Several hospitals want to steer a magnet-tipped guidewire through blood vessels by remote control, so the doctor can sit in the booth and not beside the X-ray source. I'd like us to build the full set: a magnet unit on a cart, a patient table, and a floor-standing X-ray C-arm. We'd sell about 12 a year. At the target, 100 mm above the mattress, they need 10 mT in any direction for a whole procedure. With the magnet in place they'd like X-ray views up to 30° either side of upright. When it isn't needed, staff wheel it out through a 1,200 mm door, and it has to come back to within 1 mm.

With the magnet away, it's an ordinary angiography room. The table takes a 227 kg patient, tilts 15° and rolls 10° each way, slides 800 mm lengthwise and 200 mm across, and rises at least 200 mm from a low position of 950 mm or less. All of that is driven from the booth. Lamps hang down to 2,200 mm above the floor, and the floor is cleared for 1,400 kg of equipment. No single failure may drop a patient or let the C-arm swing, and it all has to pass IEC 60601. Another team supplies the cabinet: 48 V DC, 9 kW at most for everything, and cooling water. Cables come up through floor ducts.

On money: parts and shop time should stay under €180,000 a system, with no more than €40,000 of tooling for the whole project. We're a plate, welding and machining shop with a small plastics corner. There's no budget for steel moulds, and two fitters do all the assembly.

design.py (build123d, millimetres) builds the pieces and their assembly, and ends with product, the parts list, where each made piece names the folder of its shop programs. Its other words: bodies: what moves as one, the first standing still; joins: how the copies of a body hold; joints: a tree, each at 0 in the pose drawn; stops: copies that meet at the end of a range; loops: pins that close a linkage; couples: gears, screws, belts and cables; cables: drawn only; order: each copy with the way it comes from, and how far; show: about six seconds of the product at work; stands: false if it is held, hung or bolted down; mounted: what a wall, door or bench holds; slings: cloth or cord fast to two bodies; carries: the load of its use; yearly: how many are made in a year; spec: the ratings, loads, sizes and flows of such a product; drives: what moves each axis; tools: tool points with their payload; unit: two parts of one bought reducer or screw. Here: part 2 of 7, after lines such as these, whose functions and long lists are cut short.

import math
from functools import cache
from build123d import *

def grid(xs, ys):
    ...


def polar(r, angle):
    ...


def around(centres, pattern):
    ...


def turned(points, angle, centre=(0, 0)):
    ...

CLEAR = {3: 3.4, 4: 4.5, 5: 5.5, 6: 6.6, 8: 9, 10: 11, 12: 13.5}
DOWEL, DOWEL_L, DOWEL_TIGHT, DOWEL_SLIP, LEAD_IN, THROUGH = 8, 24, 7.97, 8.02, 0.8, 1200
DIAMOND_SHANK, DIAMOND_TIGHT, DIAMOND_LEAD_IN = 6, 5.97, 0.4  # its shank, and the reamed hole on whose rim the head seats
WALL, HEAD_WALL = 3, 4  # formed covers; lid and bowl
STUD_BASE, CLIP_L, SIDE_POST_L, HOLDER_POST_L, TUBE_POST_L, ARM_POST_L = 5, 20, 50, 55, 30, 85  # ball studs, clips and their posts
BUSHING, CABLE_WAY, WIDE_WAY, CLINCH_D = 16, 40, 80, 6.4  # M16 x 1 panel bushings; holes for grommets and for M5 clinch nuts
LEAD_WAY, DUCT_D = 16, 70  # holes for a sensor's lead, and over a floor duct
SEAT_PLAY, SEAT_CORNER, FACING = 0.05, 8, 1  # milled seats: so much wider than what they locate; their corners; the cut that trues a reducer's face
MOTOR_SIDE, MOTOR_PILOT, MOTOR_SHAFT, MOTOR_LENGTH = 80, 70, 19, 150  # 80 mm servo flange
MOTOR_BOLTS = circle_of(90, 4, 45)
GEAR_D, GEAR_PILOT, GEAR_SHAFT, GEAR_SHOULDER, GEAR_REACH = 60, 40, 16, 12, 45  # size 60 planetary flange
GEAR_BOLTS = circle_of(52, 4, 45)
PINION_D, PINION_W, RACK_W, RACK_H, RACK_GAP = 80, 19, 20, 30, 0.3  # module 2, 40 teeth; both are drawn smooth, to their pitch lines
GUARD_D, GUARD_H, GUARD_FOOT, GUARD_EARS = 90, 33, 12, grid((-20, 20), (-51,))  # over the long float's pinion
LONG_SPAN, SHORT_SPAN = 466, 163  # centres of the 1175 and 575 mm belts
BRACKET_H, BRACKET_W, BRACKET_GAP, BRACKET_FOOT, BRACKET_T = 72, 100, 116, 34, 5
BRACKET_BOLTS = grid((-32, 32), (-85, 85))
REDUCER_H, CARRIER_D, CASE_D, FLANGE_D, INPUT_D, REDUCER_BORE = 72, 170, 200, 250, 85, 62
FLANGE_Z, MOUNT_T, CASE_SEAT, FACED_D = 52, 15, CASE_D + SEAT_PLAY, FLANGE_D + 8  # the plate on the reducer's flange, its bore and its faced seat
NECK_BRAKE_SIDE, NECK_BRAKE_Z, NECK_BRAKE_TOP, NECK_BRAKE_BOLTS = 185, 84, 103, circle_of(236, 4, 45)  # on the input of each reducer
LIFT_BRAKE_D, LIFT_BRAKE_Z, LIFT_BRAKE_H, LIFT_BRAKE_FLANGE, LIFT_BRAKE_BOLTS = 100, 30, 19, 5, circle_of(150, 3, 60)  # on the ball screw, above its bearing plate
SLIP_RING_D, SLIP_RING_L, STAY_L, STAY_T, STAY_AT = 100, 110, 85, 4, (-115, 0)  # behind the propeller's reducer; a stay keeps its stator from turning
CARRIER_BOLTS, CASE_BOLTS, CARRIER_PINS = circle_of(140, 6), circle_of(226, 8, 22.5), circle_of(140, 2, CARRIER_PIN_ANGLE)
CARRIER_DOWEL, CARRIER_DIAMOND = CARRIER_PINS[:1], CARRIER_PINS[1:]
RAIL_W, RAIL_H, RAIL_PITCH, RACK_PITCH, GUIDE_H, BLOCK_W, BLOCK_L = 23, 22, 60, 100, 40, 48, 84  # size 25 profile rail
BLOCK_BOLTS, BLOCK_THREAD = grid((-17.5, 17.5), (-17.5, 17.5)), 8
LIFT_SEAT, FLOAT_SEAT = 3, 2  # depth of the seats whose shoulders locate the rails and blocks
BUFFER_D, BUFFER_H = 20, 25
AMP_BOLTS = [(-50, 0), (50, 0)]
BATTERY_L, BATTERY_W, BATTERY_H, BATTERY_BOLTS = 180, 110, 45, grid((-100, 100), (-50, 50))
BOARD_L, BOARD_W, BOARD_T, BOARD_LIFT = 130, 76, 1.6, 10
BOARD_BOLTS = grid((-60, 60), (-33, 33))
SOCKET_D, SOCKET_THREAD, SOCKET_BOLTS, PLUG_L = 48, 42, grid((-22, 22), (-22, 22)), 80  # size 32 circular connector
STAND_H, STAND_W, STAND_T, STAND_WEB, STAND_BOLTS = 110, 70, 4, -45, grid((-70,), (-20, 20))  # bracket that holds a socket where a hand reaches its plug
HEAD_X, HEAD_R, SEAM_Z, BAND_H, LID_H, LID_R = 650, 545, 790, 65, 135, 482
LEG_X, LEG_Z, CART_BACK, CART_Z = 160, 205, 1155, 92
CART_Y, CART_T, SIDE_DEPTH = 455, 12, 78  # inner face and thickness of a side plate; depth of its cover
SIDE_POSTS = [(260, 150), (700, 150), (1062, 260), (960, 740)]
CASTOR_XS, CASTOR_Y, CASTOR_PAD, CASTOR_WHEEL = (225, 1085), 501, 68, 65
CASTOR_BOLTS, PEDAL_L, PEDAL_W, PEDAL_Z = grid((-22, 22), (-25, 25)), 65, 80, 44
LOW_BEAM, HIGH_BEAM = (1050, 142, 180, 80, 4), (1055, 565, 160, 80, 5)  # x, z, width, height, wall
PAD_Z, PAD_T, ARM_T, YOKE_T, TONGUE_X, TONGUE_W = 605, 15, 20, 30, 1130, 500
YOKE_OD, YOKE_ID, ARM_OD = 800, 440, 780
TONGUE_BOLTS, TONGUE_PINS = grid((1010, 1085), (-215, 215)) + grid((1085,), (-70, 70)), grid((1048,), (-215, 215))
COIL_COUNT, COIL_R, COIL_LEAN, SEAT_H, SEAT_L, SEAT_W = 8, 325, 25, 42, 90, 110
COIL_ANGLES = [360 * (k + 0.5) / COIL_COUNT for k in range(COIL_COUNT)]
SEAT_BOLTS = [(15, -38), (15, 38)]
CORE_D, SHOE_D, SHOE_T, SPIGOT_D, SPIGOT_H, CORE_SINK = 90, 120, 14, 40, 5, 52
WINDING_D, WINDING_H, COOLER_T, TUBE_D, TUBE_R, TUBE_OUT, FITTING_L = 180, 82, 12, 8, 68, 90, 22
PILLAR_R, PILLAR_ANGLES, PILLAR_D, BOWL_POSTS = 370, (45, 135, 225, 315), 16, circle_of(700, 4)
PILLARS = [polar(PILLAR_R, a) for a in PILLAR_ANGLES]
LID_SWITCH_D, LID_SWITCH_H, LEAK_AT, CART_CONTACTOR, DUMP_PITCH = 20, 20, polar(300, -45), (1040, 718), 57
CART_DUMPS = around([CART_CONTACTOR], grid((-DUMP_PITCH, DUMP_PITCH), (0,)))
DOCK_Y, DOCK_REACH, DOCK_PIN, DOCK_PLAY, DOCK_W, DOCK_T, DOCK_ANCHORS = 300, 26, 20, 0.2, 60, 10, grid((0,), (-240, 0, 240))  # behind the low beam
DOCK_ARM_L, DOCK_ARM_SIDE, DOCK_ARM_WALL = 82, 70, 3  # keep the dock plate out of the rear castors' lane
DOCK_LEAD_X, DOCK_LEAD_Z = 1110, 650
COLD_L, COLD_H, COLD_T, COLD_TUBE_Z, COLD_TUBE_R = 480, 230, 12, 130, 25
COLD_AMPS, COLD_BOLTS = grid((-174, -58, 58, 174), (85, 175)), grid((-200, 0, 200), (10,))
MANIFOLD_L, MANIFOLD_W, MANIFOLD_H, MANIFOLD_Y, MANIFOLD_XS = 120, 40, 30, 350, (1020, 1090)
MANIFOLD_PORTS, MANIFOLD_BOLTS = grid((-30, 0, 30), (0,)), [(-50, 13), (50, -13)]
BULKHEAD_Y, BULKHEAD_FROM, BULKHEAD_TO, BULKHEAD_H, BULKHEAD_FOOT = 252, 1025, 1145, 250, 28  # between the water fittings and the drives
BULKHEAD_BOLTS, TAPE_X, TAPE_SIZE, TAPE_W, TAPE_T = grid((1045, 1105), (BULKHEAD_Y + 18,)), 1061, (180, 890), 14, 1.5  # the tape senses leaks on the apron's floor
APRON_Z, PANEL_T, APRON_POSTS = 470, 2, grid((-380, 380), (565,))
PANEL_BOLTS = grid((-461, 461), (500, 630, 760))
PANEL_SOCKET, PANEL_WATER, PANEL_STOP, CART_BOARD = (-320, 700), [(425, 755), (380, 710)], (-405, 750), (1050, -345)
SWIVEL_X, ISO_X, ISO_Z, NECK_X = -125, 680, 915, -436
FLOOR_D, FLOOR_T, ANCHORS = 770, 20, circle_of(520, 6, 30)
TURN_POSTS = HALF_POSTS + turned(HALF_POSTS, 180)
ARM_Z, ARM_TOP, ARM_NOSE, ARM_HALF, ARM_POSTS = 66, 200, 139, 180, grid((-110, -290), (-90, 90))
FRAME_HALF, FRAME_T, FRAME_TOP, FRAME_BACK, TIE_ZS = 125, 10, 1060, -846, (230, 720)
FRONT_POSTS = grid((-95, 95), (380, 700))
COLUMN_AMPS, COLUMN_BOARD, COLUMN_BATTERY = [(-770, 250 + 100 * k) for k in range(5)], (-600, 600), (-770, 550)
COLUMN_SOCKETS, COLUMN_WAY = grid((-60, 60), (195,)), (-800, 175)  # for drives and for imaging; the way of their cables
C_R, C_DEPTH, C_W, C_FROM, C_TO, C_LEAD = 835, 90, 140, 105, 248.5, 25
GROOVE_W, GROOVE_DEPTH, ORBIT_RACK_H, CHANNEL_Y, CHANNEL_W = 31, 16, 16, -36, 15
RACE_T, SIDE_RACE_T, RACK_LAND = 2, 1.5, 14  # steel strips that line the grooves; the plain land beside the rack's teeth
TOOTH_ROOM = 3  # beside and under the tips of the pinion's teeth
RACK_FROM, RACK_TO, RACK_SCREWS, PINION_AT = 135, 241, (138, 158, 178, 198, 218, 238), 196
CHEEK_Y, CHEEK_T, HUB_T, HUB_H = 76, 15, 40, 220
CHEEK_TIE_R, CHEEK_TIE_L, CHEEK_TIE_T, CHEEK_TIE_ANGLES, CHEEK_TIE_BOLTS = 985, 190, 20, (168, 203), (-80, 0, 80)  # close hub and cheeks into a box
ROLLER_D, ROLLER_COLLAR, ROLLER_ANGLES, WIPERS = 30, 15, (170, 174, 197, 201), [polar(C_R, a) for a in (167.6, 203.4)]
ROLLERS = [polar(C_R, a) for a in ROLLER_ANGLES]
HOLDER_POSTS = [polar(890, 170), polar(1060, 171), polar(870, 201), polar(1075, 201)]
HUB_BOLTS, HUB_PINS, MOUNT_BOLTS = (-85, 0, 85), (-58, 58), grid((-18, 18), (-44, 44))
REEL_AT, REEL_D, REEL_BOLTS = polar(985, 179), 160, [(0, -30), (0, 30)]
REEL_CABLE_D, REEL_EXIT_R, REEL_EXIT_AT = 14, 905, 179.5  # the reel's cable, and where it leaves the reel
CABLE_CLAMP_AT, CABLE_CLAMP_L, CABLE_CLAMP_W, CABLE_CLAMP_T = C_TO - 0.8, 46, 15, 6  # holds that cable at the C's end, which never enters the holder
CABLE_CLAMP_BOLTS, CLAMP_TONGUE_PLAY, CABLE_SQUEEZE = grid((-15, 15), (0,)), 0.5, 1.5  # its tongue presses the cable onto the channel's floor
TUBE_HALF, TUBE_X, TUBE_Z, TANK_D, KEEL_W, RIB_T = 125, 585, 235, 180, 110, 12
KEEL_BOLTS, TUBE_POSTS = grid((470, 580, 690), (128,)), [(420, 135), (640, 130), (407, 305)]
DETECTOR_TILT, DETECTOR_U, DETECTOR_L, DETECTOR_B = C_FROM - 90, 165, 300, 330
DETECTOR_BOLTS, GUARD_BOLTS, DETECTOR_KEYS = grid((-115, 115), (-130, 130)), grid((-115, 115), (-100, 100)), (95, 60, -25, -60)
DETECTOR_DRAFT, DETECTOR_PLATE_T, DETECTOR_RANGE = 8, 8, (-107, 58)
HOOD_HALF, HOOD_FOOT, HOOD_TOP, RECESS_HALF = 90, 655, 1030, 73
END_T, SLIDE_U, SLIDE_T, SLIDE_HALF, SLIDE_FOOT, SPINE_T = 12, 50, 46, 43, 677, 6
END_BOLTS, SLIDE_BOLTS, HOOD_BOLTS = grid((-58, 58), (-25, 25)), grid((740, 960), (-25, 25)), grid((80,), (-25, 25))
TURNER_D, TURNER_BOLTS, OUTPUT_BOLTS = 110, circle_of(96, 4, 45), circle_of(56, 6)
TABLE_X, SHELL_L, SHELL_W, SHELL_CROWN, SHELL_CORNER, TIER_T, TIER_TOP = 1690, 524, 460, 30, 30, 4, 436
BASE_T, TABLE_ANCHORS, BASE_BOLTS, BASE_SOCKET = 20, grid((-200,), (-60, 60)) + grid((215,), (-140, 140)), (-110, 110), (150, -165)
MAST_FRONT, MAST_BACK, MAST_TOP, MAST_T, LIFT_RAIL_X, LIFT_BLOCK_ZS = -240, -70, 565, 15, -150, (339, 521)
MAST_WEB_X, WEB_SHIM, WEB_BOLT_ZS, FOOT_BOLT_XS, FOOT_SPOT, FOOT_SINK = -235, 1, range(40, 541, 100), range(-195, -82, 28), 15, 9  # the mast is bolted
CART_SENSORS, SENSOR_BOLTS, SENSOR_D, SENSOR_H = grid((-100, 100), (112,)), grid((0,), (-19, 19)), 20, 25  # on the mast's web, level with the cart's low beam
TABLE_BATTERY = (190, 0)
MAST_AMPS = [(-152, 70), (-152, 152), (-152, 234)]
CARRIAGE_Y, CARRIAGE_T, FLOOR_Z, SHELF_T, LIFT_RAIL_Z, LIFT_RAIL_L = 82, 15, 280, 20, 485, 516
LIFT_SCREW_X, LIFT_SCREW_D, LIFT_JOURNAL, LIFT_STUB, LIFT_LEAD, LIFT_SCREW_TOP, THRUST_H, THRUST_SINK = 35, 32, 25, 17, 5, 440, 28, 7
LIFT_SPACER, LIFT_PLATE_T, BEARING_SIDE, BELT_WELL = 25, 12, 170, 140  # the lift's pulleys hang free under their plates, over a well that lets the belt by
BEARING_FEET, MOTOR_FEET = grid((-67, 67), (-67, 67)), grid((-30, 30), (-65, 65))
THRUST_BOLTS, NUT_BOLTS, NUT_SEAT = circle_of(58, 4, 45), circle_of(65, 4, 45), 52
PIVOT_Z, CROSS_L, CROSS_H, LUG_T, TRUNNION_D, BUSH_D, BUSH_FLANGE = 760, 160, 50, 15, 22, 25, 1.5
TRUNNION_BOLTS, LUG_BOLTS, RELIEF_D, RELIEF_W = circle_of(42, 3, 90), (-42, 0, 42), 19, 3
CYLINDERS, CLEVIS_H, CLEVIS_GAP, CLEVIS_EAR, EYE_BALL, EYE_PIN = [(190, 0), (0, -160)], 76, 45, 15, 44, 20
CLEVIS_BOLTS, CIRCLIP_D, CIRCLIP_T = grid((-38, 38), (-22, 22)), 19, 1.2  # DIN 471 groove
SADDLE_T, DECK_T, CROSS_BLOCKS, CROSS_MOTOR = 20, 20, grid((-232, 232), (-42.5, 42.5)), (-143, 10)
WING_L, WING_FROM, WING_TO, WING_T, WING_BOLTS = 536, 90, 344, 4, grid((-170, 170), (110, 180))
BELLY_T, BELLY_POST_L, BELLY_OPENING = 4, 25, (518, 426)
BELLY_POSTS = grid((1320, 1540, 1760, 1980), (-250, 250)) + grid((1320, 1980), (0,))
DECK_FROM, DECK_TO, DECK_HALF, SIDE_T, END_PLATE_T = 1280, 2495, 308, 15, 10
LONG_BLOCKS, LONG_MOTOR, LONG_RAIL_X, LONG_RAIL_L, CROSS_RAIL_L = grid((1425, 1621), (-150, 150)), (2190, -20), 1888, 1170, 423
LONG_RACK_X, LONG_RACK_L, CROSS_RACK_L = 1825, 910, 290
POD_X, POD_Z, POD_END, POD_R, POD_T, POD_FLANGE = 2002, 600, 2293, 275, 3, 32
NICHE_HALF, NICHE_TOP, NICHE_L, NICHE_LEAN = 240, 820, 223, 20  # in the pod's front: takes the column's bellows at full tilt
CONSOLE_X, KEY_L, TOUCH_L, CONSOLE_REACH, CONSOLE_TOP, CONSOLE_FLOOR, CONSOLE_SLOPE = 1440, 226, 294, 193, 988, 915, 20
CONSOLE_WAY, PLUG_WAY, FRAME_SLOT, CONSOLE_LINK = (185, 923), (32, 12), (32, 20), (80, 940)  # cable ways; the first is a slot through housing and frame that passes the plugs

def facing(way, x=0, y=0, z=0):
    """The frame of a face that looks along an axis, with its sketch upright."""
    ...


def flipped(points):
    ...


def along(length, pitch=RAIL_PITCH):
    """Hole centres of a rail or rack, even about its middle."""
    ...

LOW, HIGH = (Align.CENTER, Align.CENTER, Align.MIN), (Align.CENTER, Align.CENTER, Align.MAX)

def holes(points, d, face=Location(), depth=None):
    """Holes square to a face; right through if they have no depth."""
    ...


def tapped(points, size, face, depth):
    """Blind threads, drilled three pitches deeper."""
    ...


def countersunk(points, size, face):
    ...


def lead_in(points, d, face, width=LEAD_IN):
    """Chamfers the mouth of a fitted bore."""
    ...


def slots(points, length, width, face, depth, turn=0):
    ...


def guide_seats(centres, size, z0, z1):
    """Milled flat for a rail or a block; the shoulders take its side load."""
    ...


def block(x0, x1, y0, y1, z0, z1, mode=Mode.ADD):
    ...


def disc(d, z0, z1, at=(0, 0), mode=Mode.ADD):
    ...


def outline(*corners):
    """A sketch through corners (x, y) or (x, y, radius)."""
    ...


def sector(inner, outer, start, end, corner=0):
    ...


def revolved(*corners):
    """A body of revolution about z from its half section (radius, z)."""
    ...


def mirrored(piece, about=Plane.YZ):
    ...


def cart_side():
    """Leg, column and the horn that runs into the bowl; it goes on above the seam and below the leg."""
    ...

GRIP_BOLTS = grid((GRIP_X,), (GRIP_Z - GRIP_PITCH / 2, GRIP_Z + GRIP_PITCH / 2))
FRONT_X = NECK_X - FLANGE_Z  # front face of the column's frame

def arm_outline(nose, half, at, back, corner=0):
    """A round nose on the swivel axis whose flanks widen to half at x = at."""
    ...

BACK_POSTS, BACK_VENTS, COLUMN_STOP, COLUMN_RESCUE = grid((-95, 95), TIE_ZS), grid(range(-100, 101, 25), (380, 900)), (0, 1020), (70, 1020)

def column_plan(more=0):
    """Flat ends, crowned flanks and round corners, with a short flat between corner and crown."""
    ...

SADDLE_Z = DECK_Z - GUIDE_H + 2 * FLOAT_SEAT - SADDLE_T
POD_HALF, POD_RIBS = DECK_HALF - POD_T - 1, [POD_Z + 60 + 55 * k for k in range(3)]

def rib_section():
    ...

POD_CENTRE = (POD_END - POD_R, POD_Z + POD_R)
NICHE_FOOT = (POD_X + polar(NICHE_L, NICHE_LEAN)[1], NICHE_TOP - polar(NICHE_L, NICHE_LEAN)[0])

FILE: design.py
def make_pod_gusset():
    """Closes a side of the niche."""
    with BuildPart() as gusset:
        with BuildSketch():
            add(outline((POD_X + POD_T, NICHE_TOP), (POD_X + POD_T, POD_Z), (NICHE_FOOT[0] + 12, POD_Z), (POD_X + 9, NICHE_TOP)))
            with Locations(POD_CENTRE):
                Circle(POD_R - POD_T, mode=Mode.INTERSECT)
        extrude(amount=POD_T)
    return gusset.part


def make_pod_rib():
    with BuildPart() as rib:
        extrude(outline(*rib_section()), POD_HALF - NICHE_HALF)
    return rib.part


# ======== Frame and magnet head of the cart
ARM_PLATE_Z = PAD_Z + PAD_T
YOKE_Z = ARM_PLATE_Z + ARM_T
SEAT_Z = YOKE_Z + YOKE_T
YOKE_BOLTS = [p for a in COIL_ANGLES for p in turned([(COIL_R + x, y) for x, y in SEAT_BOLTS], a)]
STACK_H = 2 * WINDING_H + COOLER_T
PILLAR_L = SEAM_Z + LID_H - HEAD_WALL - STUD_BASE - CLIP_L - LID_SWITCH_H - SEAT_Z
MANIFOLDS = [Pos(x, MANIFOLD_Y, PAD_Z) * Rot(0, 0, 90) for x in MANIFOLD_XS]


def make_cart_side():
    with BuildPart() as side:
        extrude(cart_side(), CART_T)
        block(0, 1300, CART_Z, SEAM_Z - 1, 0, CART_T, Mode.INTERSECT)
        holes(SIDE_POSTS, 6)
        holes(GRIP_BOLTS, 10)
        holes(around([CART_CONTACTOR, *CART_DUMPS], turned(AMP_BOLTS, 90)), 4)
        holes(grid((DOCK_LEAD_X,), (LOW_BEAM[1], DOCK_LEAD_Z)), LEAD_WAY)
        tapped([(z, CART_T / 2) for y, z in PANEL_BOLTS if y > 0], 5, facing("+x", CART_BACK), 10)
    return side.part


def make_castor_pad():
    """Carries a castor or a dock bolt."""
    with BuildPart() as pad:
        Box(CASTOR_PAD, CASTOR_PAD, CART_T, align=LOW)
        holes(CASTOR_BOLTS, 6)
    return pad.part


def beam(size):
    """A length of box tube across the cart, about its own middle."""
    _, _, width, height, wall = size
    with BuildSketch(Plane.XZ) as section:
        RectangleRounded(width, height, 2 * wall)
        RectangleRounded(width - 2 * wall, height - 2 * wall, wall, mode=Mode.SUBTRACT)
    extrude(section.sketch, CART_Y, both=True)


def make_low_beam():
    with BuildPart() as tube:
        beam(LOW_BEAM)
        holes(grid((DOCK_LEAD_X - LOW_BEAM[0],), (-DOCK_Y, DOCK_Y)), LEAD_WAY, facing("-z", z=-LOW_BEAM[3] / 2), LOW_BEAM[4] + 1)
    return tube.part


def make_dock_arm():
    """A length of square tube along z."""
    with BuildPart() as tube:
        with BuildSketch():
            RectangleRounded(DOCK_ARM_SIDE, DOCK_ARM_SIDE, 2 * DOCK_ARM_WALL)
            RectangleRounded(DOCK_ARM_SIDE - 2 * DOCK_ARM_WALL, DOCK_ARM_SIDE - 2 * DOCK_ARM_WALL, DOCK_ARM_WALL, mode=Mode.SUBTRACT)
        extrude(amount=DOCK_ARM_L)
    return tube.part


def make_dock_plate():
    """Anchored in line with table and C-arm. One dock bolt drops into its hole and the other into its slot, so the cart always stands in the same place."""
    with BuildPart() as plate:
        with BuildSketch():
            RectangleRounded(DOCK_W, 2 * DOCK_Y + DOCK_W + 10, 20)
        extrude(amount=DOCK_T)
        top = facing("+z", z=DOCK_T)
        holes([(0, -DOCK_Y)], DOCK_PIN + DOCK_PLAY)
        slots([(0, DOCK_Y)], DOCK_PIN + 6, DOCK_PIN + DOCK_PLAY, top, DOCK_T, 90)
        countersunk(DOCK_ANCHORS, 8, top)
    return plate.part


def make_high_beam():
    x, z, width, height, wall = HIGH_BEAM
    with BuildPart() as tube:
        beam(HIGH_BEAM)
        top = facing("+z", -x, 0, height / 2)
        holes(around([CART_BOARD], BOARD_BOLTS), 3, top, wall + 1)
        holes([p for mx in MANIFOLD_XS for p in turned(MANIFOLD_BOLTS, 90, (mx, MANIFOLD_Y))] + BULKHEAD_BOLTS, 5, top, wall + 1)
        holes(APRON_POSTS, 5, facing("-x", -width / 2, 0, -z), wall + 1)
        holes([(0, 0)], 7, facing("-z", z=-height / 2), wall + 1)  # vent
    return tube.part


def make_beam_pad():
    with BuildPart() as pad:
        block(992, TONGUE_X - 12, -TONGUE_W / 2, TONGUE_W / 2, 0, PAD_T)
        holes(TONGUE_BOLTS, 12)
        holes(TONGUE_PINS, DOWEL_TIGHT)
        lead_in(TONGUE_PINS, DOWEL_TIGHT, facing("+z", z=PAD_T))
    return pad.part


def make_yoke_arm():
    """Carries the yoke and keeps its flux out of the steel frame; the origin is the head's axis."""
    with BuildPart() as arm:
        with BuildSketch() as plan:
            Circle(ARM_OD / 2)
            Rectangle(TONGUE_X - HEAD_X, TONGUE_W, align=(Align.MIN, Align.CENTER))
            fillet(plan.vertices().filter_by(lambda corner: corner.X > 0 and abs(corner.Y) > 1), 10)
            Circle(YOKE_ID / 2, mode=Mode.SUBTRACT)
        extrude(amount=ARM_T)
        holes(YOKE_BOLTS, CLEAR[10])
        holes(PILLARS, CLEAR[6])
        holes(BOWL_POSTS[1:], 5)
        holes(TONGUE_BOLTS, CLEAR[12], Pos(-HEAD_X, 0))
        holes(TONGUE_PINS, DOWEL_SLIP, Pos(-HEAD_X, 0))
        lead_in(TONGUE_PINS, DOWEL_SLIP, facing("-z", -HEAD_X))
        tapped(COLD_BOLTS, 6, facing("+x", TONGUE_X - HEAD_X), 16)
    return arm.part


def make_yoke():
    with BuildPart() as yoke:
        with BuildSketch():
            Circle(YOKE_OD / 2)
            Circle(YOKE_ID / 2, mode=Mode.SUBTRACT)
        extrude(amount=YOKE_T)
        holes(YOKE_BOLTS, CLEAR[10])
        holes(PILLARS, CLEAR[6])
    return yoke.part


SEAT_FACE = Pos(0, 0, SEAT_H) * Rot(0, -COIL_LEAN, 0)


def make_coil_seat():
    with BuildPart() as seat:
        Box(SEAT_L, SEAT_W, 2 * SEAT_H, align=LOW)
        split(bisect_by=Plane(SEAT_FACE), keep=Keep.BOTTOM)
        holes([(0, 0)], SPIGOT_D, SEAT_FACE, SPIGOT_H + 1)
        lead_in([(0, 0)], SPIGOT_D, SEAT_FACE)
        tapped([(0, 0)], 12, SEAT_FACE * Pos(0, 0, -SPIGOT_H - 1), 21)
        tapped(SEAT_BOLTS, 10, facing("-z"), 18)
    return seat.part


def core_profile():
    """Radius and height, from the spigot to the pole shoe."""
    spigot, top = SPIGOT_D / 2 - 0.03, STACK_H + SHOE_T
    return [(spigot - 1, -SPIGOT_H), (spigot, 1 - SPIGOT_H), (spigot, 0), (CORE_D / 2 - 1, 0), (CORE_D / 2, 1), (CORE_D / 2, STACK_H),
            (SHOE_D / 2, STACK_H), (SHOE_D / 2, top - 2), (SHOE_D / 2 - 2, top)]


def make_core():
    top = STACK_H + SHOE_T
    with BuildPart() as core:
        add(revolved((0, -SPIGOT_H), *core_profile(), (0, top)))
        holes([(0, 0)], CLEAR[12])
        holes([(0, 0)], 20, facing("+z", z=top), CORE_SINK)
    return core.part


def hairpin(radius, start, end, z):
    """The middle line of a U-shaped water tube that is open toward +x."""
    with BuildLine(Plane.XY.offset(z)) as line:
        Line((end, -radius), (start, -radius))
        ThreePointArc((start, -radius), (start - radius, 0), (start, radius))
        Line((start, radius), (end, radius))
    return line.wire()


def groove(radius, start, end, top):
    """Takes the water tube, flush with the face."""
    with BuildSketch(Plane.XY.offset(top)) as band:
        for r, mode in ((radius + TUBE_D / 2 + 0.05, Mode.ADD), (radius - TUBE_D / 2 - 0.05, Mode.SUBTRACT)):
            with Locations((start + end, 0)):
                SlotCenterToCenter(2 * end, 2 * r, mode=mode)
    extrude(band.sketch, -TUBE_D, mode=Mode.SUBTRACT)


def water_tube(radius, start, end):
    with BuildPart() as tube:
        with BuildSketch(Plane.YZ.offset(end)), Locations((-radius, 0)):
            Circle(TUBE_D / 2)
            Circle(TUBE_D / 2 - 1, mode=Mode.SUBTRACT)
        sweep(path=hairpin(radius, start, end, 0))
    return tube.part


def make_cooler():
    """Heat spreader between the two windings; the slit stops it from being a shorted turn."""
    with BuildPart() as cooler:
        disc(WINDING_D, 0, COOLER_T)
        holes([(0, 0)], CORE_D + 1)
        block(0, WINDING_D, -3, 3, 0, COOLER_T, Mode.SUBTRACT)
        groove(TUBE_R, 0, WINDING_D, COOLER_T)
    return cooler.part


def make_cooler_tube():
    return water_tube(TUBE_R, 0, TUBE_OUT)


def make_lid_pillar():
    with BuildPart() as pillar:
        disc(PILLAR_D, 0, PILLAR_L)
        tapped([(0, 0)], 6, facing("-z"), 14)
        tapped([(0, 0)], 6, facing("+z", z=PILLAR_L), 14)
    return pillar.part


COLD_TURN, COLD_OUT = -COLD_L / 2 + 45, COLD_L / 2 + 40


def make_cold_plate():
    """The origin lies between the legs of the water tube."""
    with BuildPart() as plate:
        block(-COLD_L / 2, COLD_L / 2, -COLD_TUBE_Z, COLD_H - COLD_TUBE_Z, 0, COLD_T)
        groove(COLD_TUBE_R, COLD_TURN, COLD_L, COLD_T)
        holes(around(COLD_AMPS, AMP_BOLTS), 4, Pos(0, -COLD_TUBE_Z))
        holes(COLD_BOLTS, CLEAR[6], Pos(0, -COLD_TUBE_Z))
    return plate.part


def make_cold_tube():
    return water_tube(COLD_TUBE_R, COLD_TURN, COLD_OUT)


def make_manifold():
    with BuildPart() as manifold:
        Box(MANIFOLD_L, MANIFOLD_W, MANIFOLD_H, align=LOW)
        end = facing("-x", -MANIFOLD_L / 2, 0, 12)
        holes([(0, 0)], 10.3, end, 100)
        holes([(0, 0)], 12, end, 15)
        holes(MANIFOLD_PORTS, 8, facing("+z", z=MANIFOLD_H), 11)
        holes(MANIFOLD_PORTS, 6.8, facing("+z", z=MANIFOLD_H), MANIFOLD_H - 12)
        holes(MANIFOLD_BOLTS, CLEAR[5])
    return manifold.part


def make_bulkhead():
    """Stands on the high beam; the cold plate's tube slides into its two notches."""
    y, t = BULKHEAD_Y, PANEL_T
    section = outline((y, BULKHEAD_H), (y, 0, 2 * t), (y + BULKHEAD_FOOT, 0), (y + BULKHEAD_FOOT, t), (y + t, t, t), (y + t, BULKHEAD_H))
    legs = [ARM_PLATE_Z - PAD_Z + COLD_TUBE_Z + way * COLD_TUBE_R for way in (-1, 1)]
    with BuildPart() as bulkhead:
        extrude(Plane.YZ.offset(BULKHEAD_FROM) * section, BULKHEAD_TO - BULKHEAD_FROM)
        slots(grid((BULKHEAD_TO,), legs), 2 * (BULKHEAD_TO - TONGUE_X - COLD_T + TUBE_D + 2), TUBE_D + 4, facing("-y", y=y), t)
        holes(BULKHEAD_BOLTS, CLEAR[5])
    return bulkhead.part


def make_interlock_board():
    with BuildPart() as board:
        Box(BOARD_L, BOARD_W, BOARD_T, align=LOW)
        holes(BOARD_BOLTS, 3.2)
    return board.part


# ======== Frame of the C-arm
COLUMN_Z = FLOOR_T + FLANGE_Z + MOUNT_T  # top of the arm plate
HUB_U = NECK_X - ISO_X  # back of the holder, from the isocentre
PINION_R = C_R + C_DEPTH / 2 + RACK_GAP + PINION_D / 2
PINION_LOW = GEAR_REACH - PINION_W  # above the gearmotor's flange
MOUNT_DROP = CHEEK_Y - GEAR_REACH + PINION_W / 2


def carrier_pin_holes(face):
    """For the round dowel and the diamond pin that locate a reducer's carrier."""
    holes(CARRIER_DOWEL, DOWEL_TIGHT)
    lead_in(CARRIER_DOWEL, DOWEL_TIGHT, face)
    holes(CARRIER_DIAMOND, DIAMOND_TIGHT)
    lead_in(CARRIER_DIAMOND, DIAMOND_TIGHT, face, DIAMOND_LEAD_IN)


def make_floor_plate():
    """Its x points at the column, like that of the reducer on it."""
    with BuildPart() as plate:
        disc(FLOOR_D, 0, FLOOR_T)
        holes([(0, 0)], DUCT_D)
        holes(ANCHORS, CLEAR[12])
        holes(CARRIER_BOLTS, 10)
        carrier_pin_holes(facing("+z", z=FLOOR_T))
        tapped(flipped(TURN_POSTS), 5, facing("+z", z=FLOOR_T), 10)
    return plate.part


def reducer_seat():
    """Both seats are faced and bored after welding, square to each other."""
    holes([(0, 0)], CASE_SEAT)
    disc(FACED_D, 0, FACING, mode=Mode.SUBTRACT)
    holes(CASE_BOLTS, CLEAR[10])
    holes(around([(LONG_SPAN, 0)], BRACKET_BOLTS), 6)

def make_arm_plate():
    """Closes the covers from below, and leaves a slit for air that no finger passes."""
    front, back, half = FRONT_X - SWIVEL_X, FRAME_BACK - SWIVEL_X - 4, ARM_HALF - 11
    flank = [(front, half), (front - 30, half + 12), ((front + back) / 2, half + 20), (back + 25, half + 12), (back, half)]
    with BuildPart() as plate:
        extrude(Rot(0, 0, 180) * arm_outline(ARM_NOSE - 11, half, front, back), MOUNT_T)
        extrude(Rot(0, 0, 180) * outline(*flank, *[(x, -y) for x, y in flank[::-1]]), MOUNT_T)
        reducer_seat()
        holes(flipped(ARM_POSTS) + NECK_BRAKE_BOLTS, 6)
    return plate.part


def make_front_plate():
    """Its x points down from the propeller axis; the door at its foot lets the belt and the cables in."""
    foot = ISO_Z - COLUMN_Z
    with BuildPart() as plate:
        extrude(outline((ISO_Z - FRAME_TOP, -FRAME_HALF), (foot, -FRAME_HALF), (foot, -75), (foot - 100, -75, 20), (foot - 100, 75, 20), (foot, 75),
                        (foot, FRAME_HALF), (ISO_Z - FRAME_TOP, FRAME_HALF)), MOUNT_T)
        reducer_seat()
        holes([(ISO_Z - z, y) for y, z in FRONT_POSTS], 5)
        holes([*NECK_BRAKE_BOLTS, STAY_AT], 6)
    return plate.part


def make_column_side():
    with BuildPart() as side:
        extrude(outline((-340, COLUMN_Z), (-340, COLUMN_Z + 20), (FRONT_X, 165, 20), (FRONT_X, FRAME_TOP), (-700, FRAME_TOP, 60), (FRAME_BACK, 860, 60), (FRAME_BACK, COLUMN_Z)), FRAME_T)
        with BuildSketch():
            for x, z, width, height in ((-660, 850, 170, 200), (-615, 360, 130, 260)):
                with Locations((x, z)):
                    RectangleRounded(width, height, 30)
        extrude(amount=FRAME_T, mode=Mode.SUBTRACT)
        holes(around(COLUMN_AMPS, AMP_BOLTS), 4)
        holes(around([COLUMN_BOARD], BOARD_BOLTS), 3)
        holes([COLUMN_WAY], CABLE_WAY)
    return side.part


def make_column_tie():
    with BuildPart() as tie:
        Box(2 * (FRAME_HALF + FRAME_T), 100, FRAME_T, align=LOW)
        holes([(y, 0) for y, z in BACK_POSTS if z == TIE_ZS[0]], 5)
        holes(around(COLUMN_SOCKETS, turned(STAND_BOLTS, -90)), 6, Pos(0, -TIE_ZS[0]))
    return tie.part


def make_socket_stand():
    """A Z; the origin lies under its socket, level with its foot."""
    t, web, toe = STAND_T, STAND_WEB, STAND_BOLTS[0][0] - 15
    section = outline((toe, 0), (web + t, 0, 2 * t), (web + t, STAND_H - t, t), (STAND_W / 2, STAND_H - t), (STAND_W / 2, STAND_H), (web, STAND_H, 2 * t), (web, t, t), (toe, t))
    with BuildPart() as stand:
        extrude(Plane.XZ * section, STAND_W / 2, both=True)
        holes([(0, 0)], SOCKET_D + 0.5)
        holes(SOCKET_BOLTS, 4)
        holes(STAND_BOLTS, CLEAR[6])
    return stand.part


def make_motor_bracket():
    """A hat that bridges the belt; the feet are slotted to tension it."""
    t, inner = BRACKET_T, BRACKET_GAP / 2
    toe = inner + 2 * t + BRACKET_FOOT
    half = [(inner, BRACKET_H - t, t), (inner, 0, 2 * t), (toe, 0, 0), (toe, t, 0), (inner + t, t, t), (inner + t, BRACKET_H, 2 * t)]
    with BuildPart() as bracket:
        extrude(Plane.YZ * outline(*half, *[(-y, z, r) for y, z, r in half[::-1]]), BRACKET_W / 2, both=True)
        holes([(0, 0)], MOTOR_PILOT + 0.6)
        holes(MOTOR_BOLTS, 5)
        with BuildSketch(), Locations(*BRACKET_BOLTS):
            SlotCenterToCenter(8, CLEAR[6])
        extrude(amount=t, mode=Mode.SUBTRACT)
    return bracket.part


def make_holder_hub():
    with BuildPart() as hub:
        Box(HUB_H, 2 * CHEEK_Y, HUB_T, align=LOW)
        holes([(0, 0)], REDUCER_BORE)
        tapped(CARRIER_BOLTS, 10, facing("+z", z=HUB_T), 22)
        carrier_pin_holes(facing("+z", z=HUB_T))
        lead_in([(0, 0)], REDUCER_BORE, facing("+z", z=HUB_T))
        for way, y in (("-y", -CHEEK_Y), ("+y", CHEEK_Y)):
            tapped(grid(HUB_BOLTS, (HUB_T / 2,)), 10, facing(way, y=y), 22)
            holes(grid(HUB_PINS, (HUB_T / 2,)), DOWEL_TIGHT, facing(way, y=y), 16)
    return hub.part


CHEEK_BOLTS, CHEEK_PINS, CHEEK_WAY = grid((HUB_U + HUB_T / 2,), HUB_BOLTS), grid((HUB_U + HUB_T / 2,), HUB_PINS), polar(1030, 190)
CHEEK_MOUNT = turned([(PINION_R + x, y) for x, y in MOUNT_BOLTS], PINION_AT)
CHEEK_TIE_HOLES = [polar(CHEEK_TIE_R + x, angle) for angle in CHEEK_TIE_ANGLES for x in CHEEK_TIE_BOLTS]


def make_cheek():
    """Carries four rollers; about the isocentre."""
    with BuildPart() as cheek:
        extrude(sector(C_R - 20, 1122, 166.5, 204.5, 12), CHEEK_T)
        block(HUB_U + 2, 0, -600, 600, 0, CHEEK_T, Mode.INTERSECT)
        holes(ROLLERS, ROLLER_COLLAR)
        holes(WIPERS, 6)
        holes(CHEEK_BOLTS, CLEAR[10])
        holes(CHEEK_PINS, DOWEL_SLIP)
        holes(HOLDER_POSTS, 6)
        holes([polar(PINION_R, PINION_AT)], GEAR_D + 4)
        holes(CHEEK_MOUNT + CHEEK_TIE_HOLES, CLEAR[8])
        holes(around([REEL_AT], REEL_BOLTS), CLEAR[6])
        holes([CHEEK_WAY], 70)
    return cheek.part


def make_cheek_tie():
    """Joins the cheeks behind the rollers; it is as wide as the hub."""
    with BuildPart() as tie:
        Box(CHEEK_TIE_L, 2 * CHEEK_Y, CHEEK_TIE_T, align=LOW)
        for way, y in (("-y", -CHEEK_Y), ("+y", CHEEK_Y)):
            tapped(grid(CHEEK_TIE_BOLTS, (CHEEK_TIE_T / 2,)), 8, facing(way, y=y), 23)
    return tie.part


def make_gear_mount():
    """Stands on the cheek and holds the orbit's gearmotor by its face."""
    with BuildPart() as mount:
        Box(72, 110, MOUNT_DROP + CHEEK_T, align=LOW)
        holes([(0, 0)], GEAR_D + 2, facing("-z"), MOUNT_DROP)
        holes([(0, 0)], GEAR_PILOT + 0.1)
        lead_in([(0, 0)], GEAR_PILOT + 0.1, facing("-z", z=MOUNT_DROP))
        holes(GEAR_BOLTS, CLEAR[5])
        tapped(MOUNT_BOLTS, 8, facing("-z"), 18)
    return mount.part


TRACK_W, TRACK_DEPTH = GROOVE_W + 2 * RACE_T, GROOVE_DEPTH + SIDE_RACE_T  # the grooves as milled, without their strips


def c_section(stock=0):
    """Outward and across: the outline with roller grooves and the channels for rack and cable, and the two chambers. The grooves are extruded with stock to mill."""
    a, b, g, floor = C_DEPTH / 2, C_W / 2, TRACK_W / 2 - stock, C_W / 2 - TRACK_DEPTH + stock
    side = [(a, b), (g, b), (g, floor), (-g, floor), (-g, b), (-a, b)]
    low, high, relief, seat = -RACK_W / 2 - 0.1, RACK_W / 2 + RACK_LAND + 0.1, a - 2 * TOOTH_ROOM, a - ORBIT_RACK_H
    back = [(a - depth, CHANNEL_Y + way * CHANNEL_W / 2) for depth, way in ((0, -1), (CHANNEL_W, -1), (CHANNEL_W, 1), (0, 1))]
    back += [(a, low - TOOTH_ROOM), (relief, low - TOOTH_ROOM), (relief, low), (seat, low), (seat, high), (a, high)]
    chamber = [(-39, 6), (-39, 64), (-23, 64), (-23, 47), (22, 47)]
    near, far = chamber + [(22, 28), (10, 24), (10, 6)], chamber + [(22, 6)]  # the near one leaves metal for the rack's threads
    return side + [(r, -y) for r, y in side[::-1]] + back, [near, [(r, -y) for r, y in far]]


def rack_seats(radius):
    return [Rot(0, 0, a) * facing("+x", radius, 0, (RACK_W + RACK_LAND) / 2) for a in RACK_SCREWS]


RACK_FLOOR = C_R + C_DEPTH / 2 - ORBIT_RACK_H
CABLE_CLAMP_SEAT = Rot(0, 0, CABLE_CLAMP_AT) * facing("+x", C_R + C_DEPTH / 2, 0, CHANNEL_Y) * Rot(0, 0, 90)  # on the C's back, across the channel


def make_c():
    """A roll-bent hollow extrusion about the isocentre, with a short straight under the detector's hood."""
    rim, chambers = c_section()
    with BuildSketch() as section, Locations((C_R, 0)):
        add(outline(*rim))
        for chamber in chambers:
            add(outline(*chamber), mode=Mode.SUBTRACT)
    start = Rot(0, 0, C_FROM) * (Plane.XZ * section.sketch)
    with BuildPart() as c:
        revolve(start, Axis.Z, C_TO - C_FROM)
        extrude(start, C_LEAD, dir=polar(1, C_FROM - 90))
        for seat in rack_seats(RACK_FLOOR):
            tapped([(0, 0)], 5, seat, 12)
        tapped(CABLE_CLAMP_BOLTS, 5, CABLE_CLAMP_SEAT, 12)
    return c.part


CLAMP_TONGUE_L, CLAMP_TONGUE_H = CHANNEL_W - 2 * CLAMP_TONGUE_PLAY, CHANNEL_W - REEL_CABLE_D + CABLE_SQUEEZE


def make_cable_clamp():
    """Bridges the C's channel and takes the reel's pull off the junction box; z = 0 seats on the C. Its tongue is chamfered to spare the sheath."""
    with BuildPart() as clamp:
        Box(CABLE_CLAMP_L, CABLE_CLAMP_W, CABLE_CLAMP_T, align=LOW)
        fillet(clamp.edges().filter_by(Axis.Z), 3)
        Box(CLAMP_TONGUE_L, CABLE_CLAMP_W, CLAMP_TONGUE_H, align=HIGH)
        chamfer(clamp.edges().group_by(Axis.Z)[0], CABLE_SQUEEZE)
        holes(CABLE_CLAMP_BOLTS, CLEAR[5])
    return clamp.part


def make_side_race():
    """Lines the floor of a groove, for the rollers' end rollers."""
    with BuildPart() as race:
        extrude(sector(C_R - TRACK_W / 2 + 0.3, C_R + TRACK_W / 2 - 0.3, C_FROM, C_TO - 0.05), SIDE_RACE_T)
    return race.part


C_CABLE = (-31, 56)  # outward and across: where the detector's cable leaves the chamber


def make_end_plate():
    with BuildPart() as plate:
        Box(140, C_W + 4, END_T, align=LOW)
        holes(END_BOLTS, CLEAR[6])
        holes([C_CABLE], 15)
    return plate.part


def make_tube_rib():
    low, high = [(ISO_X + u, ISO_Z + v) for u, v in (polar(C_R + 27, C_TO), polar(C_R - C_DEPTH / 2, C_TO))]
    with BuildPart() as rib:
        extrude(outline(low, (710, 108, 8), (710, 148, 8), (424, 148, 20), (424, 322, 14), (high[0], 322, 14), high), RIB_T)
        holes(KEEL_BOLTS, CLEAR[8])
        holes(TUBE_POSTS, 6)
    return rib.part


SPINE_U = SLIDE_U + SLIDE_T


def make_detector_bracket():
    t, top, toe = SPINE_T, HOOD_TOP - 35, DETECTOR_U + 64
    with BuildPart() as bracket:
        extrude(outline((SPINE_U, top), (SPINE_U, HOOD_FOOT, 2 * t + 2), (toe, HOOD_FOOT), (toe, HOOD_FOOT + t), (SPINE_U + t, HOOD_FOOT + t, t + 2), (SPINE_U + t, top)), 55, both=True)
        holes(SLIDE_BOLTS, CLEAR[5], facing("+x", SPINE_U + t), t)
        foot = facing("+y", DETECTOR_U, HOOD_FOOT + t)
        holes(TURNER_BOLTS, CLEAR[5], foot, t)
        holes([(0, 0)], 28, foot, t)
    return bracket.part


def make_detector_plate():
    with BuildPart() as plate:
        with BuildSketch():
            RectangleRounded(DETECTOR_L - 40, DETECTOR_B - 40, 15)
        extrude(amount=DETECTOR_PLATE_T)
        holes([(0, 0)], 28)
        countersunk(OUTPUT_BOLTS, 5, facing("-z"))
        holes(DETECTOR_BOLTS, 5)
    return plate.part


# ======== Column and frame of the table
CARRIAGE_OUT = CARRIAGE_Y + CARRIAGE_T
LIFT_RAIL_Y = CARRIAGE_OUT - LIFT_SEAT
MAST_Y = LIFT_RAIL_Y + GUIDE_H - LIFT_SEAT
SHELF_Z = FLOOR_Z + SHELF_T
LIFT_BUFFERS = grid((LIFT_RAIL_X,), [LIFT_RAIL_Z + way * (LIFT_RAIL_L + BUFFER_D) / 2 for way in (-1, 1)])
LIFT_RAIL_BOLTS = along(LIFT_RAIL_L)
MAST_BLOCK_BOLTS = around(grid((LIFT_RAIL_X,), LIFT_BLOCK_ZS), BLOCK_BOLTS)
CROSS_RAIL_XS = sorted({TABLE_X + x for x, _ in CROSS_BLOCKS})
LONG_RAIL_YS = sorted({y for _, y in LONG_BLOCKS})
CROSS_RACK = (TABLE_X + CROSS_MOTOR[0] - (PINION_D + RACK_W) / 2 - RACK_GAP, CROSS_MOTOR[1])
LONG_RACK = (LONG_RACK_X, LONG_MOTOR[1] + (PINION_D + RACK_W) / 2 + RACK_GAP)
DECK_BOLTS = around(grid(CROSS_RAIL_XS, (0,)), turned(along(CROSS_RAIL_L), 90)) + turned(along(CROSS_RACK_L, RACK_PITCH), 90, CROSS_RACK)
CROSS_RAIL_SCREWS = 2 * len(along(CROSS_RAIL_L))
LONG_RAIL_BOLTS = around(grid((LONG_RAIL_X,), LONG_RAIL_YS), along(LONG_RAIL_L))
LONG_RACK_BOLTS = around([LONG_RACK], along(LONG_RACK_L, RACK_PITCH))
CROSS_BUFFERS = grid(CROSS_RAIL_XS[:1], [way * (CROSS_RAIL_L + BUFFER_D) / 2 for way in (-1, 1)])
LONG_BUFFERS = grid([LONG_RAIL_X + way * (LONG_RAIL_L + BUFFER_D) / 2 for way in (-1, 1)], LONG_RAIL_YS[1:])
SADDLE_LUG_BOLTS = grid([way * (CARRIAGE_Y + LUG_T / 2) for way in (-1, 1)], LUG_BOLTS)
MAST_WAY, WEB_WAY, SIDE_WAY, SADDLE_WAY = (-198, 296), (0, 400), (-30, 450), (-140, -60)  # cable ways
DECK_WAY, POD_WAY, RISER_WAY = (TABLE_X + 70, SADDLE_WAY[1]), (LONG_MOTOR[0] - 100, -90), (CONSOLE_X + CONSOLE_WAY[0], -262)
RAIL_SEAT_W, BLOCK_SEAT_W, BLOCK_SEAT_L = RAIL_W + SEAT_PLAY, BLOCK_W + SEAT_PLAY, BLOCK_L + 20
MAST_MIDDLE, MAST_FOOT, WEB_HALF = MAST_Y + MAST_T / 2, BASE_T - FACING, MAST_Y + LIFT_SEAT - WEB_SHIM / 2
WEB_BOLTS = grid((MAST_WEB_X + MAST_T / 2,), WEB_BOLT_ZS)
FOOT_BOLTS = [(x, y) for y in (-MAST_MIDDLE, MAST_MIDDLE) for x in FOOT_BOLT_XS]
LIFT_FEET = turned(BEARING_FEET + around([(SHORT_SPAN, 0)], MOTOR_FEET), 90, (LIFT_SCREW_X, 0))
# The guides' seats: middles, size, and from which level to which
MAST_SEATS = ([(LIFT_RAIL_X, LIFT_BLOCK_ZS[0] + 100)], (BLOCK_SEAT_W, BLOCK_SEAT_L + 200), 0, LIFT_SEAT)
WEB_LAND = ([(MAST_WEB_X + MAST_T - 13.5, MAST_TOP / 2)], (27, MAST_TOP + 40), 0, LIFT_SEAT)
FOOT_LANDS = (grid(((MAST_FRONT + MAST_BACK) / 2,), (-MAST_MIDDLE, MAST_MIDDLE)), (MAST_BACK - MAST_FRONT + 20, 27), MAST_FOOT, BASE_T)
CARRIAGE_SEATS = ([(LIFT_RAIL_X, LIFT_RAIL_Z)], (RAIL_SEAT_W, LIFT_RAIL_L + 80), CARRIAGE_T - LIFT_SEAT, CARRIAGE_T)
SADDLE_SEATS = ([(x - TABLE_X, 0) for x in CROSS_RAIL_XS], (BLOCK_SEAT_W, BLOCK_SEAT_L + BLOCK_L), SADDLE_T - FLOAT_SEAT, SADDLE_T)
CROSS_RAIL_SEATS = (grid(CROSS_RAIL_XS, (0,)), (RAIL_SEAT_W, CROSS_RAIL_L + 2 * BUFFER_D + 4), 0, FLOAT_SEAT)
LONG_RAIL_SEATS = (grid((LONG_RAIL_X,), LONG_RAIL_YS), (LONG_RAIL_L + 80, RAIL_SEAT_W), DECK_T - FLOAT_SEAT, DECK_T)
CARRIER_SEATS = (LONG_BLOCKS, (BLOCK_SEAT_L, BLOCK_SEAT_W), 0, FLOAT_SEAT)
CARRIAGE_TOOLING, WEB_TOOLING = [(-100, 340), (100, 340), (-60, 660)], grid((-90, 90), (295, 515))  # holes that hold them down for milling


def make_table_base():
    with BuildPart() as base:
        extrude(column_plan(), BASE_T)
        guide_seats(*FOOT_LANDS)
        holes(TABLE_ANCHORS, CLEAR[12])
        holes(FOOT_BOLTS, CLEAR[8])
        holes(FOOT_BOLTS, FOOT_SPOT, facing("-z"), FOOT_SINK)
        holes([(LIFT_SCREW_X, 0)], BELT_WELL)
        holes([(LIFT_SCREW_X, SHORT_SPAN)], CABLE_WAY)  # under the motor's pulley
        holes(LIFT_FEET, 8)
        holes(around([BASE_SOCKET], STAND_BOLTS), 6)
        holes(turned(BATTERY_BOLTS, 90, TABLE_BATTERY), 4)
        holes([BASE_SOCKET], DUCT_D)
        for way, x in (("+x", SHELL_L / 2), ("-x", -SHELL_L / 2)):
            tapped(grid(BASE_BOLTS, (BASE_T / 2,)), 5, facing(way, x), 12)
    return base.part


@cache
def make_mast_side(stock=0):
    """The blocks' seat, the web's land and the foot are milled on the loose plate, in one set-up."""
    foot = MAST_FOOT - stock
    with BuildPart() as side:
        extrude(outline((MAST_FRONT, foot), (MAST_BACK, foot), (MAST_BACK, MAST_TOP - 120, 40), (LIFT_RAIL_X + 35, MAST_TOP, 10), (MAST_FRONT, MAST_TOP)), MAST_T)
        guide_seats(*MAST_SEATS)
        guide_seats(*WEB_LAND)
        holes(MAST_BLOCK_BOLTS, CLEAR[6])
        holes(WEB_BOLTS, CLEAR[8])
        tapped(grid(FOOT_BOLT_XS, (MAST_T / 2,)), 8, facing("-y", y=foot), 23)
        holes(around(MAST_AMPS, AMP_BOLTS), 4)
        holes(around(MAST_AMPS[:1], BOARD_BOLTS), 3)
        holes([MAST_WAY], CABLE_WAY)
    return side.part


def make_far_mast_side(stock=0):
    return mirrored(make_mast_side(stock))


def make_mast_web(stock=0):
    """Its milled edges keep the sides parallel."""
    half = WEB_HALF + stock
    with BuildPart() as web:
        block(-half, half, BASE_T + 2, MAST_TOP, 0, MAST_T)
        with BuildSketch(), Locations((0, 180), (0, 410)):
            RectangleRounded(140, 150, 30)
        extrude(amount=MAST_T, mode=Mode.SUBTRACT)
        holes(around(CART_SENSORS, SENSOR_BOLTS), 4)
        holes(WEB_TOOLING, CLEAR[6])
        for way, x in (("+x", half), ("-x", -half)):
            tapped([(math.copysign(z, x), MAST_T / 2) for z in WEB_BOLT_ZS], 8, facing(way, x), 21)
    return web.part


def make_bearing_plate():
    """Carries the ball screw's bearing and brake."""
    with BuildPart() as plate:
        with BuildSketch():
            RectangleRounded(BEARING_SIDE, BEARING_SIDE, 15)
        extrude(amount=LIFT_PLATE_T)
        holes([(0, 0)], 42)
        holes(THRUST_BOLTS + LIFT_BRAKE_BOLTS, 6)
        holes(BEARING_FEET, CLEAR[8])
    return plate.part


def make_motor_plate():
    """Its feet are slotted to tension the belt."""
    with BuildPart() as plate:
        with BuildSketch():
            RectangleRounded(BRACKET_W, BEARING_SIDE - 10, 10)
        extrude(amount=LIFT_PLATE_T)
        holes([(0, 0)], MOTOR_PILOT + 0.6)
        holes(MOTOR_BOLTS, 5)
        slots(MOTOR_FEET, CLEAR[8] + 8, CLEAR[8], facing("+z", z=LIFT_PLATE_T), LIFT_PLATE_T)
    return plate.part


def trunnion_seat(at, thickness):
    holes([at], TRUNNION_D)
    lead_in([(0, 0)], TRUNNION_D, facing("+z", *at, thickness))
    lead_in([(0, 0)], TRUNNION_D, facing("-z", *at))
    holes(around([at], TRUNNION_BOLTS), 5)


@cache
def make_carriage_side():
    front, back, low, high = LIFT_RAIL_X - 30, LIFT_RAIL_X + 30, LIFT_BUFFERS[0][1] - 12, LIFT_BUFFERS[1][1] + 12
    with BuildPart() as side:
        extrude(outline((front, low, 5), (back, low, 5), (back, SHELF_Z), (235, SHELF_Z), (235, SHELF_Z + 60, 20), (45, 640, 60), (38, PIVOT_Z + 38, 34),
                        (-45, PIVOT_Z + 38, 34), (-80, high, 30), (front, high, 10)), CARRIAGE_T)
        guide_seats(*CARRIAGE_SEATS)
        trunnion_seat((0, PIVOT_Z), CARRIAGE_T)
        holes(CARRIAGE_TOOLING, CLEAR[6])
        holes(turned(LIFT_RAIL_BOLTS, 90, (LIFT_RAIL_X, LIFT_RAIL_Z)) + LIFT_BUFFERS, 6)
        holes([SIDE_WAY], 130)
        holes([(CYLINDERS[0][0], SHELF_Z + CLEVIS_H)], 34)  # for the cylinder's pin
    return side.part


def make_far_carriage_side():
    return mirrored(make_carriage_side())


def make_carriage_web():
    with BuildPart() as web:
        block(-CARRIAGE_Y, CARRIAGE_Y, SHELF_Z, 585, 0, CARRIAGE_T)
        holes([WEB_WAY], WIDE_WAY)
    return web.part


def make_carriage_floor():
    x, y = CYLINDERS[1]
    with BuildPart() as floor:
        extrude(outline((LIFT_RAIL_X + 31, -CARRIAGE_OUT - 8), (x - 58, -CARRIAGE_OUT - 8, 10), (x - 58, y - 42, 10), (x + 58, y - 42, 10), (x + 58, -CARRIAGE_OUT - 8, 10),
                        (246, -CARRIAGE_OUT - 8, 10), (246, CARRIAGE_OUT + 8, 10), (LIFT_RAIL_X + 31, CARRIAGE_OUT + 8)), SHELF_T)
        holes([(LIFT_SCREW_X, 0)], LIFT_BRAKE_D + 10)
        holes(around(CYLINDERS, CLEVIS_BOLTS), 10)
    return floor.part


def make_nut_plate():
    """Bridges the hole in the carriage's floor that comes down over the brake."""
    with BuildPart() as plate:
        with BuildSketch():
            RectangleRounded(LIFT_BRAKE_D + 40, LIFT_BRAKE_D + 40, 15)
        extrude(amount=SHELF_T)
        holes([(0, 0)], NUT_SEAT)
        holes(NUT_BOLTS, CLEAR[8])
    return plate.part


def make_gimbal_cross():
    with BuildPart() as cross:
        Box(CROSS_L, CROSS_L, CROSS_H)
        for angle in range(0, 360, 90):
            face = Rot(0, 0, angle) * facing("+x", CROSS_L / 2)
            holes([(0, 0)], BUSH_D, face, 32)
            lead_in([(0, 0)], BUSH_D, face)
    return cross.part


def trunnion_profile():
    r, length = TRUNNION_D / 2 - 0.02, LUG_T + 27
    return [(r - 1, -length), (r, 1 - length), (r, 0), (28, 0), (28, 7), (27, 8)]


def make_trunnion():
    with BuildPart() as trunnion:
        profile = trunnion_profile()
        add(revolved((0, profile[0][1]), *profile, (0, profile[-1][1])))
        with Locations((0, 0, -RELIEF_W / 2)):
            Torus((RELIEF_D + RELIEF_W) / 2, RELIEF_W / 2, mode=Mode.SUBTRACT)  # relief for the grinding wheel
        holes(TRUNNION_BOLTS, CLEAR[5])
    return trunnion.part


def make_saddle_lug():
    rise = SADDLE_Z - PIVOT_Z
    with BuildPart() as lug:
        extrude(outline((-58, rise), (-58, rise - 35, 20), (-30, -36, 30), (30, -36, 30), (58, rise - 35, 20), (58, rise)), LUG_T)
        trunnion_seat((0, 0), LUG_T)
        tapped(grid(LUG_BOLTS, (LUG_T / 2,)), 8, facing("+y", y=rise), 18)
    return lug.part


def clevis_section():
    """Along the pin: a foot and two ears."""
    inner, outer, top = CLEVIS_GAP / 2, CLEVIS_GAP / 2 + CLEVIS_EAR, CLEVIS_H + CLEVIS_EAR_L / 2
    return [(-outer, 0), (outer, 0), (outer, top), (inner, top), (inner, 30, CLEVIS_ROOT), (-inner, 30, CLEVIS_ROOT), (-inner, top), (-outer, top)]


CLEVIS_FOOT, CLEVIS_L, CLEVIS_EAR_L, CLEVIS_ROOT = 20, 100, 48, 10


def make_clevis():
    with BuildPart() as clevis:
        extrude(Plane.YZ * outline(*clevis_section()), CLEVIS_EAR_L / 2, both=True)
        Box(CLEVIS_L, CLEVIS_GAP + 2 * CLEVIS_EAR, CLEVIS_FOOT, align=LOW)
        holes(CLEVIS_BOLTS, CLEAR[10])
        near = facing("-y", y=-CLEVIS_GAP / 2 - CLEVIS_EAR)
        holes([(0, CLEVIS_H)], EYE_PIN, near)
        lead_in([(0, CLEVIS_H)], EYE_PIN, near)
    return clevis.part


def gearmotor_seat(at, play):
    holes([at], GEAR_PILOT + play)
    holes(around([at], GEAR_BOLTS), CLEAR[5])


def make_pinion_guard():
    """A cap that is open only toward the rack, on its +y side."""
    with BuildPart() as guard:
        disc(GUARD_D, 0, GUARD_H)
        extrude(outline((-28, 0), (-28, -58, 6), (28, -58, 6), (28, 0)), GUARD_FOOT)
        disc(GUARD_D - 4, 0, GUARD_H - 2, mode=Mode.SUBTRACT)
        block(-GUARD_D, GUARD_D, PINION_D / 2 - 3, GUARD_D, 0, GUARD_H, Mode.SUBTRACT)
        holes([(0, 0)], 11)  # for the head of the pinion's screw
        holes(GUARD_EARS, CLEAR[4])
    return guard.part

def make_saddle():
    with BuildPart() as saddle:
        extrude(column_plan(), SADDLE_T)
        guide_seats(*SADDLE_SEATS)
        countersunk(around(CROSS_BLOCKS, BLOCK_BOLTS), 6, facing("-z"))
        holes(SADDLE_LUG_BOLTS, CLEAR[8])
        holes(around(CYLINDERS, CLEVIS_BOLTS), 10)
        holes(WING_BOLTS + turned(WING_BOLTS, 180), 5)
        gearmotor_seat(CROSS_MOTOR, 1.5)
        holes([SADDLE_WAY], CABLE_WAY)
    return saddle.part


def make_saddle_wing():
    with BuildPart() as wing:
        extrude(outline((-WING_L / 2, WING_FROM, 3), (WING_L / 2, WING_FROM, 3), (WING_L / 2, WING_TO, 8), (-WING_L / 2, WING_TO, 8)), WING_T)
        countersunk(WING_BOLTS, 5, facing("+z", z=WING_T))
    return wing.part


def make_belly_plate():
    """Its opening passes the cross rails when the frame is set down; the wings cover it at both ends of the float."""
    with BuildPart() as belly:
        block(DECK_FROM + 0.5, POD_X - 0.5, 0.5 - DECK_HALF, DECK_HALF - 0.5, 0, BELLY_T)
        with BuildSketch(), Locations((TABLE_X, 0)):
            RectangleRounded(*BELLY_OPENING, 3)
        extrude(amount=BELLY_T, mode=Mode.SUBTRACT)
        countersunk(BELLY_POSTS, 5, facing("-z"))
    return belly.part
